**Background**

Builders of 3D printers, plotters and light handling machines guide their carriages on hardened 8 mm shafts. They need a compact linear ball bushing that is sealed at both ends and drops into the housings they already make. A second shaft keeps the carriage from turning. We expect to sell 500,000 a year.

We are a bearing maker with press, rubber, plastics, grinding, heat-treatment, turning and assembly shops. Regular suppliers provide rolling elements, tube, strip, sintered parts, springs, castings and packaging.

**Goals**

- Run over strokes of 400 mm and more, in both directions.
- Carry 350 N radially at rest, from any direction, without denting the shaft.
- Run 500 km under 100 N.
- Show no more than 0.02 mm of diametral play on the shaft.
- Need no more than 1.5 N to push along an unloaded, greased shaft.
- Keep workshop dust out and grease in without covers on the machine.
- Lose no balls when the shaft is drawn out.

**Constraints**

- Shaft: 8 g6 (7.986 to 7.995 mm), ground, 60 HRC.
- Housing bore: 15 H7. Overall length: 24 mm, +0/-0.2, with nothing standing beyond the ends.
- Two outside retaining rings to DIN 471, 15 x 1, must fit. Their grooves are 1.1 mm wide with a 14.3 mm root, and measure 17.5 mm over their outer walls.
- Surroundings: -10 to +70 °C, dry, with dust and fine chips.
- Mass: 18 g at most, since it rides on the moving carriage.
- Factory cost: €0.90 at most, assembled and packed.

The designer's answer:

The shaft and the housing leave me a ring 3.5 mm thick and 24 mm long. Balls, tracks, seals and ring grooves all have to share it. The governing load is 350 N at rest, because small balls dent a shaft long before anything else in the bearing yields.

**Bringing the balls back inside 15 mm**

The simplest ball bushing is a cage of balls that rolls between shaft and sleeve. Such a cage travels half the stroke relative to the sleeve. At 400 mm that is 200 mm, in a sleeve 24 mm long, so the balls must recirculate.

The obvious circuit lifts each ball straight outward and returns it above the loaded row. With 1.588 mm balls and a turn of 1.6 mm radius, the loaded centres lie 4.794 mm from the axis and the returning ones would lie at 7.99 mm, outside the sleeve. I lay the circuit flat instead, in a plane tangent to the circle of loaded balls. The ball moves 3.2 mm sideways, and that alone carries it out to √(4.794² + 3.2²) = 5.76 mm. It then clears the shaft by 5.76 - 0.79 - 4 = 0.97 mm.

Ball size follows from the load and the room. I treat the contact on the shaft as round, with a mean radius of 2/(2/0.794 + 1/4) = 0.72 mm. For steel, E* is 114 GPa, and p = (6FE*²/π³R²)^⅓ reaches the usual static limit of 5,300 MPa at about 31 N a ball. Nine balls under load carry 278 N a row. With the load midway between two of four rows, the bearing carries 2 × 278 × cos 45° = 393 N.

Balls of 1.2 mm would put twelve in a row of the same length at about 18 N each, which gives only some 310 N between rows. Balls of 2 mm, with the turn in proportion, would reach 7.4 mm from the axis on their return, and the ring groove's root is at 7.15 mm. So I take 1.588 mm, a stock 1/16 inch size. A tenth ball in the row would push each turn out to 10.45 mm from the middle, through the plane at 10.4 mm where the seal has to sit.

Three circuits would save balls and a mould slide, but they carry only 278 N whether the load falls on a row or between two. Five would help between rows but gain only about a tenth over one, still short of 350 N, and would add 24 balls and a slide to the cost. I settle on four circuits of 24 balls. At a pitch of 1.6 mm each circuit has about 0.3 mm of slack, so the balls push each other round without jamming.

**The sleeve's tracks**

The sleeve is bearing steel 100Cr6 at about 60 HRC, since balls roll directly on it and 500 km under load would wear a soft track. Its lands measure 8 + 2 × 1.588 = 11.176 mm across and run straight for 14.7 mm, so nine balls stay loaded wherever the row stands. Past that, a 5 mm crown leads into a 15° flare, and each ball gives up its load gradually.

Four reliefs of 2.8 mm radius make room for the returning balls, with 0.08 mm over them. They reach 6.64 mm from the axis and leave 0.51 mm of steel under the ring grooves. That is the thinnest wall in the sleeve, and the standard groove and the returning balls fix it between them.

At this volume I turn the sleeve from annealed tube in two holdings. The reliefs are broached straight through, which is why the 13.4 mm mouth is wider than the 13.28 mm across them. Everything is cut before hardening. Then the outside and the lands, crowns included, are ground. The circle inside the balls is held to 7.991 to 8.000 mm by grinding the lands and choosing a ball grade for each sleeve.

**Letting balls touch the shaft but not fall out**

The retainer needs four oval troughs, each with a slit to the bore. Milled from brass, its 0.8 cm³ would weigh nearly 7 g and take the bearing past 18 g. Moulded in acetal it weighs about 1.1 g, slides well against steel and suits the cost aim. Each trough opens in one straight direction, so one slide forms it. Two core pins form the bore, which starts at 8.25 mm in the middle and widens by 0.5° of draft.

The troughs are 1.7 mm wide. The slit is 1.4 mm, 0.19 mm less than a ball, which leaves lips 0.25 mm thick at mid-length and thinner toward the ends, where the draft widens the bore. At 1.2 mm it would hold the balls more firmly, but the lips would thin to 0.11 mm. I prefer lips that fill in the mould.

The retainer's round parts have 0.05 mm a side on the ground lands, which centre it. Acetal grows about 0.0001 per °C more than steel, so from 20 to 70 °C the lands lose 0.0001 × 50 × 5.54 = 0.028 mm a side, and a closer fit of 0.02 mm would bind. Pushed right over, the retainer still clears the shaft by 0.125 - 0.05 = 0.075 mm. Four lobes enter the reliefs with 0.1 mm of play and stop it turning. The gate sits in a dimple 0.5 mm deep, so its scar can't hold a seal off its seat.

**Seals that also close the bearing**

Something must hold the retainer lengthwise. Separate end rings would mean another million pieces a year and another groove in each mouth. The cost aim goes against that, so the seals do the work. Each is nitrile rubber, compression moulded onto a stamped 0.3 mm washer of DC01 steel. The washers sit on shoulders 20.8 mm apart, and the 20.6 mm retainer has 0.2 mm of end play between them. At 70 °C it has outgrown the sleeve by 0.1 mm, which is all the play that a 20.7 mm retainer would have.

The rubber rim, 14 mm across, snaps into a 13.8 mm groove. The lip is 7.8 mm, so the shaft stretches it by about 0.2 mm. More would wipe harder, but the push force is limited to 1.5 N. The lip ends 0.3 mm inside the sleeve's end.

**Putting in ninety-six balls**

The first seal is snapped into one mouth. The retainer is filled inside a loading tube that has the sleeve's inner section, because nothing else holds the balls from outside. The tube stands on the other shoulder in line with the reliefs, and the filled retainer is pushed through. The mouth leaves only 0.06 mm for the tube's wall over the reliefs, so its nose is slit there and the mouth itself keeps the balls in. The second seal closes the bearing. It is then tried on a gauge shaft, oiled and bagged. The user washes it and greases the balls before use.

**Against the brief**

- Shaft, housing, rings and length: met. The outside is 15 mm, +0/-0.011, the length is 24 mm, and the grooves are to size.
- Stroke: met. The circuits are endless and both ends are alike.
- 350 N from any direction: missed. Between two rows the limit is 393 N, and I rate the bearing at 380 N there. Straight over one row it is 278 N, and 350 N would press the shaft at about 5,700 MPa. The bearing must be mounted with the load between two rows, which can be seen in the bore. A row would need twelve balls (350/31 = 11.3) and has no room for a tenth, so before release I ask the buyer whether 278 N over a row will do, with 350 N only between rows and in a housing that keeps the sleeve from turning. If not, two bearings have to share the load, with 2 × 278 = 556 N over a row, and the buyer has to allow a longer housing, twice the cost and 2 × 14 = 28 g. More circuits wouldn't do: even with six, the next rows stand 60° away, where 0.014 mm of play leaves them all but unloaded.
- 500 km under 100 N: to be tested. I estimate a dynamic rating of 265 N at 50 km, which gives 50 × 2.65³ = 930 km.
- Play: met, but barely. It is at most 8.000 - 7.986 = 0.014 mm across opposite rows, and 0.014/cos 45° = 0.0198 mm between rows.
- Push force: to be tested. I estimate 0.4 to 1.2 N of seal drag. The balls add to it, most at the tightest fit, which squeezes them by 7.995 - 7.991 = 0.004 mm across the shaft, so the 1.5 N has to be tried there.
- Dust and grease: to be tested.
- Balls kept without a shaft: met by the slit, though with only 0.19 mm in hand.
- -10 to +70 °C: to be tested. Acetal and nitrile both suit this range. At 70 °C the retainer keeps 0.2 - 0.1 = 0.1 mm of end play and 0.05 - 0.028 = 0.022 mm a side on the lands.
- Mass: met. The pieces add up to about 14 g, and I specify 16 g.
- Cost: not costed. Pieces, grinding, assembly and packing have to be priced against the €0.90 before release.

One weakness remains at the seals. A seated rim has about 0.2 mm to the outer wall of its groove, so a hard push from inside can shift a seal that far and add to the retainer's end play. The shaft gives such a push as it enters the far seal, so its end should be chamfered and it should be slid in straight and gently. This stays open until I have tested how hard a push the seal withstands. If the shaft's entry shifts it, the rim has to be thickened to fill more of its 0.9 mm groove.

design.py (build123d, millimetres) builds the pieces and their assembly, and ends with product, the parts list, where each made piece names the folder of its shop programs. Its other words: bodies: what moves as one, the first standing still; joins: how the copies of a body hold; joints: a tree, each at 0 in the pose drawn; followers: pushed along until they touch; order: each copy with the way it comes from, and how far; show: about six seconds of the product at work; stands: false if it is held, hung or bolted down; mounted: what a wall, door or bench holds; part_of: the larger machine; carries: the load of its use; yearly: how many are made in a year; spec: the ratings, loads, sizes and flows of such a product.

FILE: design.py
"""Linear ball bushing LM8, closed, with four ball circuits and a seal at each end."""
from math import atan2, cos, degrees, hypot, radians, sin, tan

from build123d import *


# Standard faces: runs on rod LM8 (8 g6), sits in bush seat LM8 (15 H7)
SHAFT_D = 8
OUTER_D = 15
LENGTH = 24
CORNER_R = 0.4
# Mount it with the load between two rows: the 5300 MPa contact limit comes at 393 N there, at 278 N over one row
STATIC_RATING = 380
# Grooves for retaining rings DIN 471, 15 x 1
GROOVE_D = 14.3
GROOVE_W = 1.1
GROOVE_SPAN = 17.5

# Ball circuits: flat ovals, each tangent to the pitch circle at its loaded row
CIRCUITS = 4
BALL_D = 1.588  # 1/16 inch, hardened bearing steel, graded to suit each sleeve
BALL_PITCH = 1.6
ROW_BALLS = 9
TURN_BALLS = 3
CHANNEL_W = 1.7
PITCH_R = (SHAFT_D + BALL_D) / 2
ROW_L = ROW_BALLS * BALL_PITCH
TURN_STEP = 180 / TURN_BALLS
TURN_R = BALL_PITCH / 2 / sin(radians(TURN_STEP / 2))
RETURN_R = hypot(PITCH_R, 2 * TURN_R)
RETURN_ANGLE = degrees(atan2(2 * TURN_R, PITCH_R))

# Inside of the sleeve
LAND_D = SHAFT_D + 2 * BALL_D  # ground tracks of the loaded rows
LAND_L = 14.7  # straight under the whole row
CROWN_R = 5  # ground with the land; it eases each ball into its load
FLARE_ANGLE = 15  # gives the turning balls room
FLARE_Z = LAND_L / 2 + CROWN_R * tan(radians(FLARE_ANGLE / 2))
SEAT_Z = 10.4  # the shoulder on which the seal sits
SEAT_D = 13.8  # groove for the seal's rim
SEAT_W = 0.9
FLARE_D = LAND_D + 2 * (SEAT_Z - FLARE_Z) * tan(radians(FLARE_ANGLE))
RELIEF_R = 2.8
RELIEF_PLAY = 0.08  # over the returning balls
RELIEF_AT = RETURN_R + BALL_D / 2 + RELIEF_PLAY - RELIEF_R
MOUTH_D = 13.4
MOUTH_EDGE_D = 13.6
MOUTH_LEAD = 0.2

# Retainer
RETAINER_L = 20.6  # between the washers of the two seals, with room to grow when hot
RETAINER_BORE = 8.25  # at its middle
RETAINER_PLAY = 0.05  # a side, on the ground lands, which centre it on the shaft; heat takes up to 0.03 of it
LOBE_PLAY = 0.1
LOBE_ROOT_R = 0.5
NOSE_CHAMFER = 0.3  # leads the lobes into the reliefs
BORE_CHAMFER = 0.2  # leads the shaft in
SLIT_W = 1.4  # narrower than a ball, so none drops out
SLIT_L = ROW_L + 0.1  # it takes each turn a little wide, which keeps both of its lips blunt
SLIT_ANGLE = 80  # how far the slit follows each turn
DRAFT = 0.5
GATE_R = 5.2  # a dimple keeps the gate's scar off the washer
DIMPLE_D = 1.2
DIMPLE_DEPTH = 0.5
GATE_ANGLE = 180 / CIRCUITS  # over the solid wall between two circuits
GATE = Rot(0, 0, GATE_ANGLE) * Pos(GATE_R, 0, RETAINER_L / 2 - DIMPLE_DEPTH)

# Seal, with heights from its back
SEAL_T = 1
SEAL_BACK_D = 13.3  # enters the mouth freely, and a cone leads on to the rim
SEAL_FACE_D = 12.8
RIM_D = 14  # squeezed in its groove
RIM_H = 0.6  # less than the groove is wide, so it snaps in before the seal seats
RIM_LEAD = 0.45
RIM_ROOT_H = 0.8  # backs the rim, so that it doesn't fold
LIP_BORE = 7.8  # stretches over the shaft and wipes it
LIP_ROOT_D = 8.4  # relieved behind the outer edge, so that this edge scrapes
LIP_D = 8.6
LIP_H = 0.3
MOAT_D = 9.3  # the groove round the lip, in which it flexes
MOAT_W = 0.25
MOAT_DEPTH = 0.15
WASHER_D = 13  # sits on the sleeve's shoulder and shuts the retainer in
WASHER_BORE = 9
WASHER_T = 0.3

ROLL = -25


def make_sleeve():
    end = LENGTH / 2
    with BuildPart() as sleeve:
        with BuildSketch(Plane.XZ) as wall:
            Polygon((LAND_D / 2, 0), (OUTER_D / 2, 0), (OUTER_D / 2, end), (MOUTH_EDGE_D / 2, end),
                    (MOUTH_D / 2, end - MOUTH_LEAD), (MOUTH_D / 2, SEAT_Z), (FLARE_D / 2, SEAT_Z),
                    (LAND_D / 2, FLARE_Z), align=None)
            fillet(wall.vertices().group_by(Axis.Y)[-1].sort_by(Axis.X)[-1], CORNER_R)
            fillet(wall.vertices().group_by(Axis.Y)[1], CROWN_R)
            with Locations((GROOVE_D / 2, GROOVE_SPAN / 2)):
                Rectangle(OUTER_D, GROOVE_W, align=(Align.MIN, Align.MAX), mode=Mode.SUBTRACT)
            with Locations((0, SEAT_Z)):
                Rectangle(SEAT_D / 2, SEAT_W, align=Align.MIN, mode=Mode.SUBTRACT)
        revolve(axis=Axis.Z)
        mirror(about=Plane.XY)
        with BuildSketch():  # reliefs over the returning balls
            with PolarLocations(RELIEF_AT, CIRCUITS, RETURN_ANGLE):
                Circle(RELIEF_R)
        extrude(amount=SEAT_Z, both=True, mode=Mode.SUBTRACT)
    return sleeve.part


def channel():
    """The room of one ball circuit: an oval trough with a round floor, open toward +x."""
    with BuildPart() as trough:
        with BuildSketch(Plane.XY.offset(ROW_L / 2)) as section:
            with Locations((PITCH_R, 0)):
                Circle(CHANNEL_W / 2)
                Rectangle(OUTER_D / 2 - PITCH_R, CHANNEL_W, align=(Align.MIN, Align.CENTER))
        revolve(axis=Axis((0, TURN_R, ROW_L / 2), (-1, 0, 0)), revolution_arc=180)
        extrude(section.sketch, amount=-ROW_L)
        add(trough.part.rotate(Axis((0, TURN_R, 0), (1, 0, 0)), 180))
        with BuildSketch(Plane.YZ.offset(PITCH_R)):  # the slit through which the loaded row reaches the shaft
            with BuildLine(mode=Mode.PRIVATE):
                run_out = CenterArc((TURN_R, SLIT_L / 2), TURN_R, 180, -SLIT_ANGLE)
            SlotArc(run_out, SLIT_W)
            mirror(about=Plane.XZ)
            Rectangle(SLIT_W, SLIT_L)
        extrude(amount=-BALL_D)
    return trough.part


def half_bore():
    """The retainer's bore, which widens by its draft from the middle to the end."""
    end = RETAINER_L / 2
    mouth = RETAINER_BORE / 2 + (end - BORE_CHAMFER) * tan(radians(DRAFT))
    with BuildPart() as bore:
        with BuildSketch(Plane.XZ):
            Polygon((0, 0), (RETAINER_BORE / 2, 0), (mouth, end - BORE_CHAMFER), (mouth + BORE_CHAMFER, end), (0, end),
                    align=None)
        revolve(axis=Axis.Z)
    return bore.part


def make_retainer():
    trough, bore = channel(), half_bore()
    with BuildPart() as retainer:
        with BuildSketch() as section:
            Circle(LAND_D / 2 - RETAINER_PLAY)
            with PolarLocations(RELIEF_AT, CIRCUITS, RETURN_ANGLE):  # lobes key it in the sleeve's reliefs
                Circle(RELIEF_R - LOBE_PLAY)
            fillet(section.vertices().group_by(lambda v: hypot(v.X, v.Y), tol_digits=3)[0], LOBE_ROOT_R)
        extrude(amount=RETAINER_L / 2)
        chamfer(retainer.edges().group_by(Axis.Z)[-1], NOSE_CHAMFER)
        add(bore, mode=Mode.SUBTRACT)
        mirror(about=Plane.XY)
        with PolarLocations(0, CIRCUITS):
            add(trough, mode=Mode.SUBTRACT)
        with BuildSketch(GATE):
            Circle(DIMPLE_D / 2)
        extrude(amount=DIMPLE_DEPTH, mode=Mode.SUBTRACT)
    return retainer.part


def make_ball():
    with BuildPart() as ball:
        Sphere(BALL_D / 2)
    return ball.part


def make_seal_washer():
    with BuildPart() as washer:
        with BuildSketch():
            Circle(WASHER_D / 2)
            Circle(WASHER_BORE / 2, mode=Mode.SUBTRACT)
        extrude(amount=WASHER_T)
    return washer.part


def make_seal():
    floor, tip = SEAL_T - MOAT_DEPTH, SEAL_T + LIP_H
    with BuildPart() as seal:
        with BuildSketch(Plane.XZ):
            Polygon((WASHER_D / 2, WASHER_T), (WASHER_D / 2, 0), (SEAL_BACK_D / 2, 0), (RIM_D / 2, RIM_LEAD),
                    (RIM_D / 2, RIM_H), (SEAL_FACE_D / 2, RIM_ROOT_H), (SEAL_FACE_D / 2, SEAL_T),
                    (MOAT_D / 2, SEAL_T), (MOAT_D / 2, floor), (MOAT_D / 2 - MOAT_W, floor),
                    (LIP_D / 2, tip), (LIP_BORE / 2, tip), (LIP_ROOT_D / 2, WASHER_T), align=None)
        revolve(axis=Axis.Z)
    return seal.part


LYING = Pos(0, 0, OUTER_D / 2) * Rot(-90, 0, ROLL)
HALVES = [Rot(0, 0, 0), Rot(180, 0, 0)]  # the two ends of the bushing, and of a circuit, are alike
ENDS = [LYING * half for half in HALVES]
OVALS = [LYING * Rot(0, 0, 360 / CIRCUITS * k) * Pos(PITCH_R, TURN_R, 0) for k in range(CIRCUITS)]
ROW_MIDDLE, TURN_CENTRE = Pos(0, -TURN_R, 0), Pos(0, 0, ROW_L / 2)
ROW = [Pos(0, 0, (k + 0.5) * BALL_PITCH - ROW_L / 2) * ROW_MIDDLE for k in range(ROW_BALLS)]
TURN = [TURN_CENTRE * Rot(-(k + 0.5) * TURN_STEP, 0, 0) * ROW_MIDDLE for k in range(TURN_BALLS)]
TRAIN = [half * place for half in HALVES for place in ROW + TURN]


def ball_name(circuit, n):
    return f"Ball-{circuit * len(TRAIN) + n % len(TRAIN) + 1}"


def ball_trains():
    """The shaft rolls each loaded row along, and this pushes the rest of its circuit round, either way.
    The travel is endless: after one pitch every ball stands in the place of the next."""
    bodies, joints, forward, backward = {}, [], [], []
    for k, oval in enumerate(OVALS):
        first = 0
        for half, (row, turn) in zip(HALVES, (("loaded row", "far turn"), ("return row", "near turn"))):
            plane = Plane(oval * half)
            for name, count, kind, at, axis, step in (
                    (f"{row} {k + 1}", ROW_BALLS, "slide", ROW_MIDDLE, plane.z_dir, BALL_PITCH),
                    (f"{turn} {k + 1}", TURN_BALLS, "hinge", TURN_CENTRE, -plane.x_dir, TURN_STEP)):
                behind, *balls, ahead = (ball_name(k, n) for n in range(first - 1, first + count + 1))
                bodies[name] = balls
                joints.append({"name": name, "type": kind, "on": "bushing", "moves": name,
                               "at": (oval * half * at).position, "axis": axis, "range": [-step / 2, step / 2]})
                if first:
                    forward.append({"joint": name, "between": [balls[0], behind], "pushed": True})
                    backward.insert(0, {"joint": name, "between": [balls[-1], ahead], "pushed": True})
                first += count
    return bodies, joints, forward + backward


if __name__ == "__main__":
    ball, seal, seal_washer = make_ball(), make_seal(), make_seal_washer()
    assembly = Compound(children=[
        LYING * make_sleeve(),  # Sleeve-1
        LYING * make_retainer(),  # Retainer-1
        *[oval * place * ball for oval in OVALS for place in TRAIN],  # Ball
        *[end * Pos(0, 0, SEAT_Z) * seal_washer for end in ENDS],  # Seal washer
        *[end * Pos(0, 0, SEAT_Z) * seal for end in ENDS],  # Seal
    ])

BODIES, JOINTS, FOLLOWERS = ball_trains()
FILLING = [{"put": [ball_name(k, n)], "from": Plane(oval).x_dir, "travel": OUTER_D / 2}
           for k, oval in enumerate(OVALS) for n in range(len(TRAIN))]
FROM_FAR, FROM_NEAR = ({"from": [0, way, 0], "travel": LENGTH} for way in (1, -1))

product = {
    "name": "Linear ball bushing LM8, sealed",
    "yearly": 500000,
    "part_of": "linear guide on a hardened 8 mm shaft",
    "stands": False,  # in use its sleeve is held in a housing bore
    "mounted": ["Sleeve-1"],
    "pieces": {
        "Sleeve": {"folder": "sleeve", "material": "bearing steel 100Cr6", "finish": "ground steel"},
        "Retainer": {"folder": "retainer", "material": "acetal (POM)", "finish": "black plastic"},
        "Ball": {"bought": f"BALL {BALL_D}"},
        "Seal washer": {"folder": "seal_washer", "material": "steel DC01", "finish": "blackened steel"},
        "Seal": {"folder": "seal", "material": "rubber NBR", "finish": "black rubber"},
    },
    "bodies": {"bushing": ["Sleeve-1"], **BODIES},
    "joins": [
        ["Seal-1", "Seal washer-1", "overmould"], ["Seal-2", "Seal washer-2", "overmould"],
        ["Seal-1", "Sleeve-1", "snap"], ["Seal-2", "Sleeve-1", "snap"],
    ],
    # The balls circulate without end or stop as the bushing runs along its shaft; ranges are one pitch
    "joints": JOINTS,
    "followers": FOLLOWERS,
    "order": [
        {"put": ["Sleeve-1"]},
        # Each seal leaves its mould already bonded to its washer
        {"group": "far seal", "steps": [{"put": ["Seal washer-1"]}, {"put": ["Seal-1"], **FROM_FAR}]},
        {"put": ["@far seal"], **FROM_FAR},
        # A loading tube of the sleeve's inner section holds the balls in; it stands on the shoulder, in line with the
        # reliefs, and the retainer is pushed through it
        {"group": "filled retainer", "steps": [{"put": ["Retainer-1"]}, *FILLING]},
        {"put": ["@filled retainer"], **FROM_NEAR},
        {"group": "near seal", "steps": [{"put": ["Seal washer-2"]}, {"put": ["Seal-2"], **FROM_NEAR}]},
        {"put": ["@near seal"], **FROM_NEAR},
    ],
    "show": [
        {"move": {joint["name"]: joint["range"][end] for joint in JOINTS}, "seconds": 1.5} for end in (1, 0, 1, 0)
    ],
    "carries": [{"on": BODIES["loaded row 1"], "newtons": STATIC_RATING, "way": Plane(OVALS[0]).x_dir}],
    "spec": {
        "size": [OUTER_D, LENGTH, OUTER_D],
        "grams": 16,
        "mates": [["Sleeve-1", "linear bush LM8"]],
        "loads": [{"on": "Sleeve-1", "newtons": STATIC_RATING, "way": [0, 0, -1], "at": [0, 0, OUTER_D]}],
    },
}
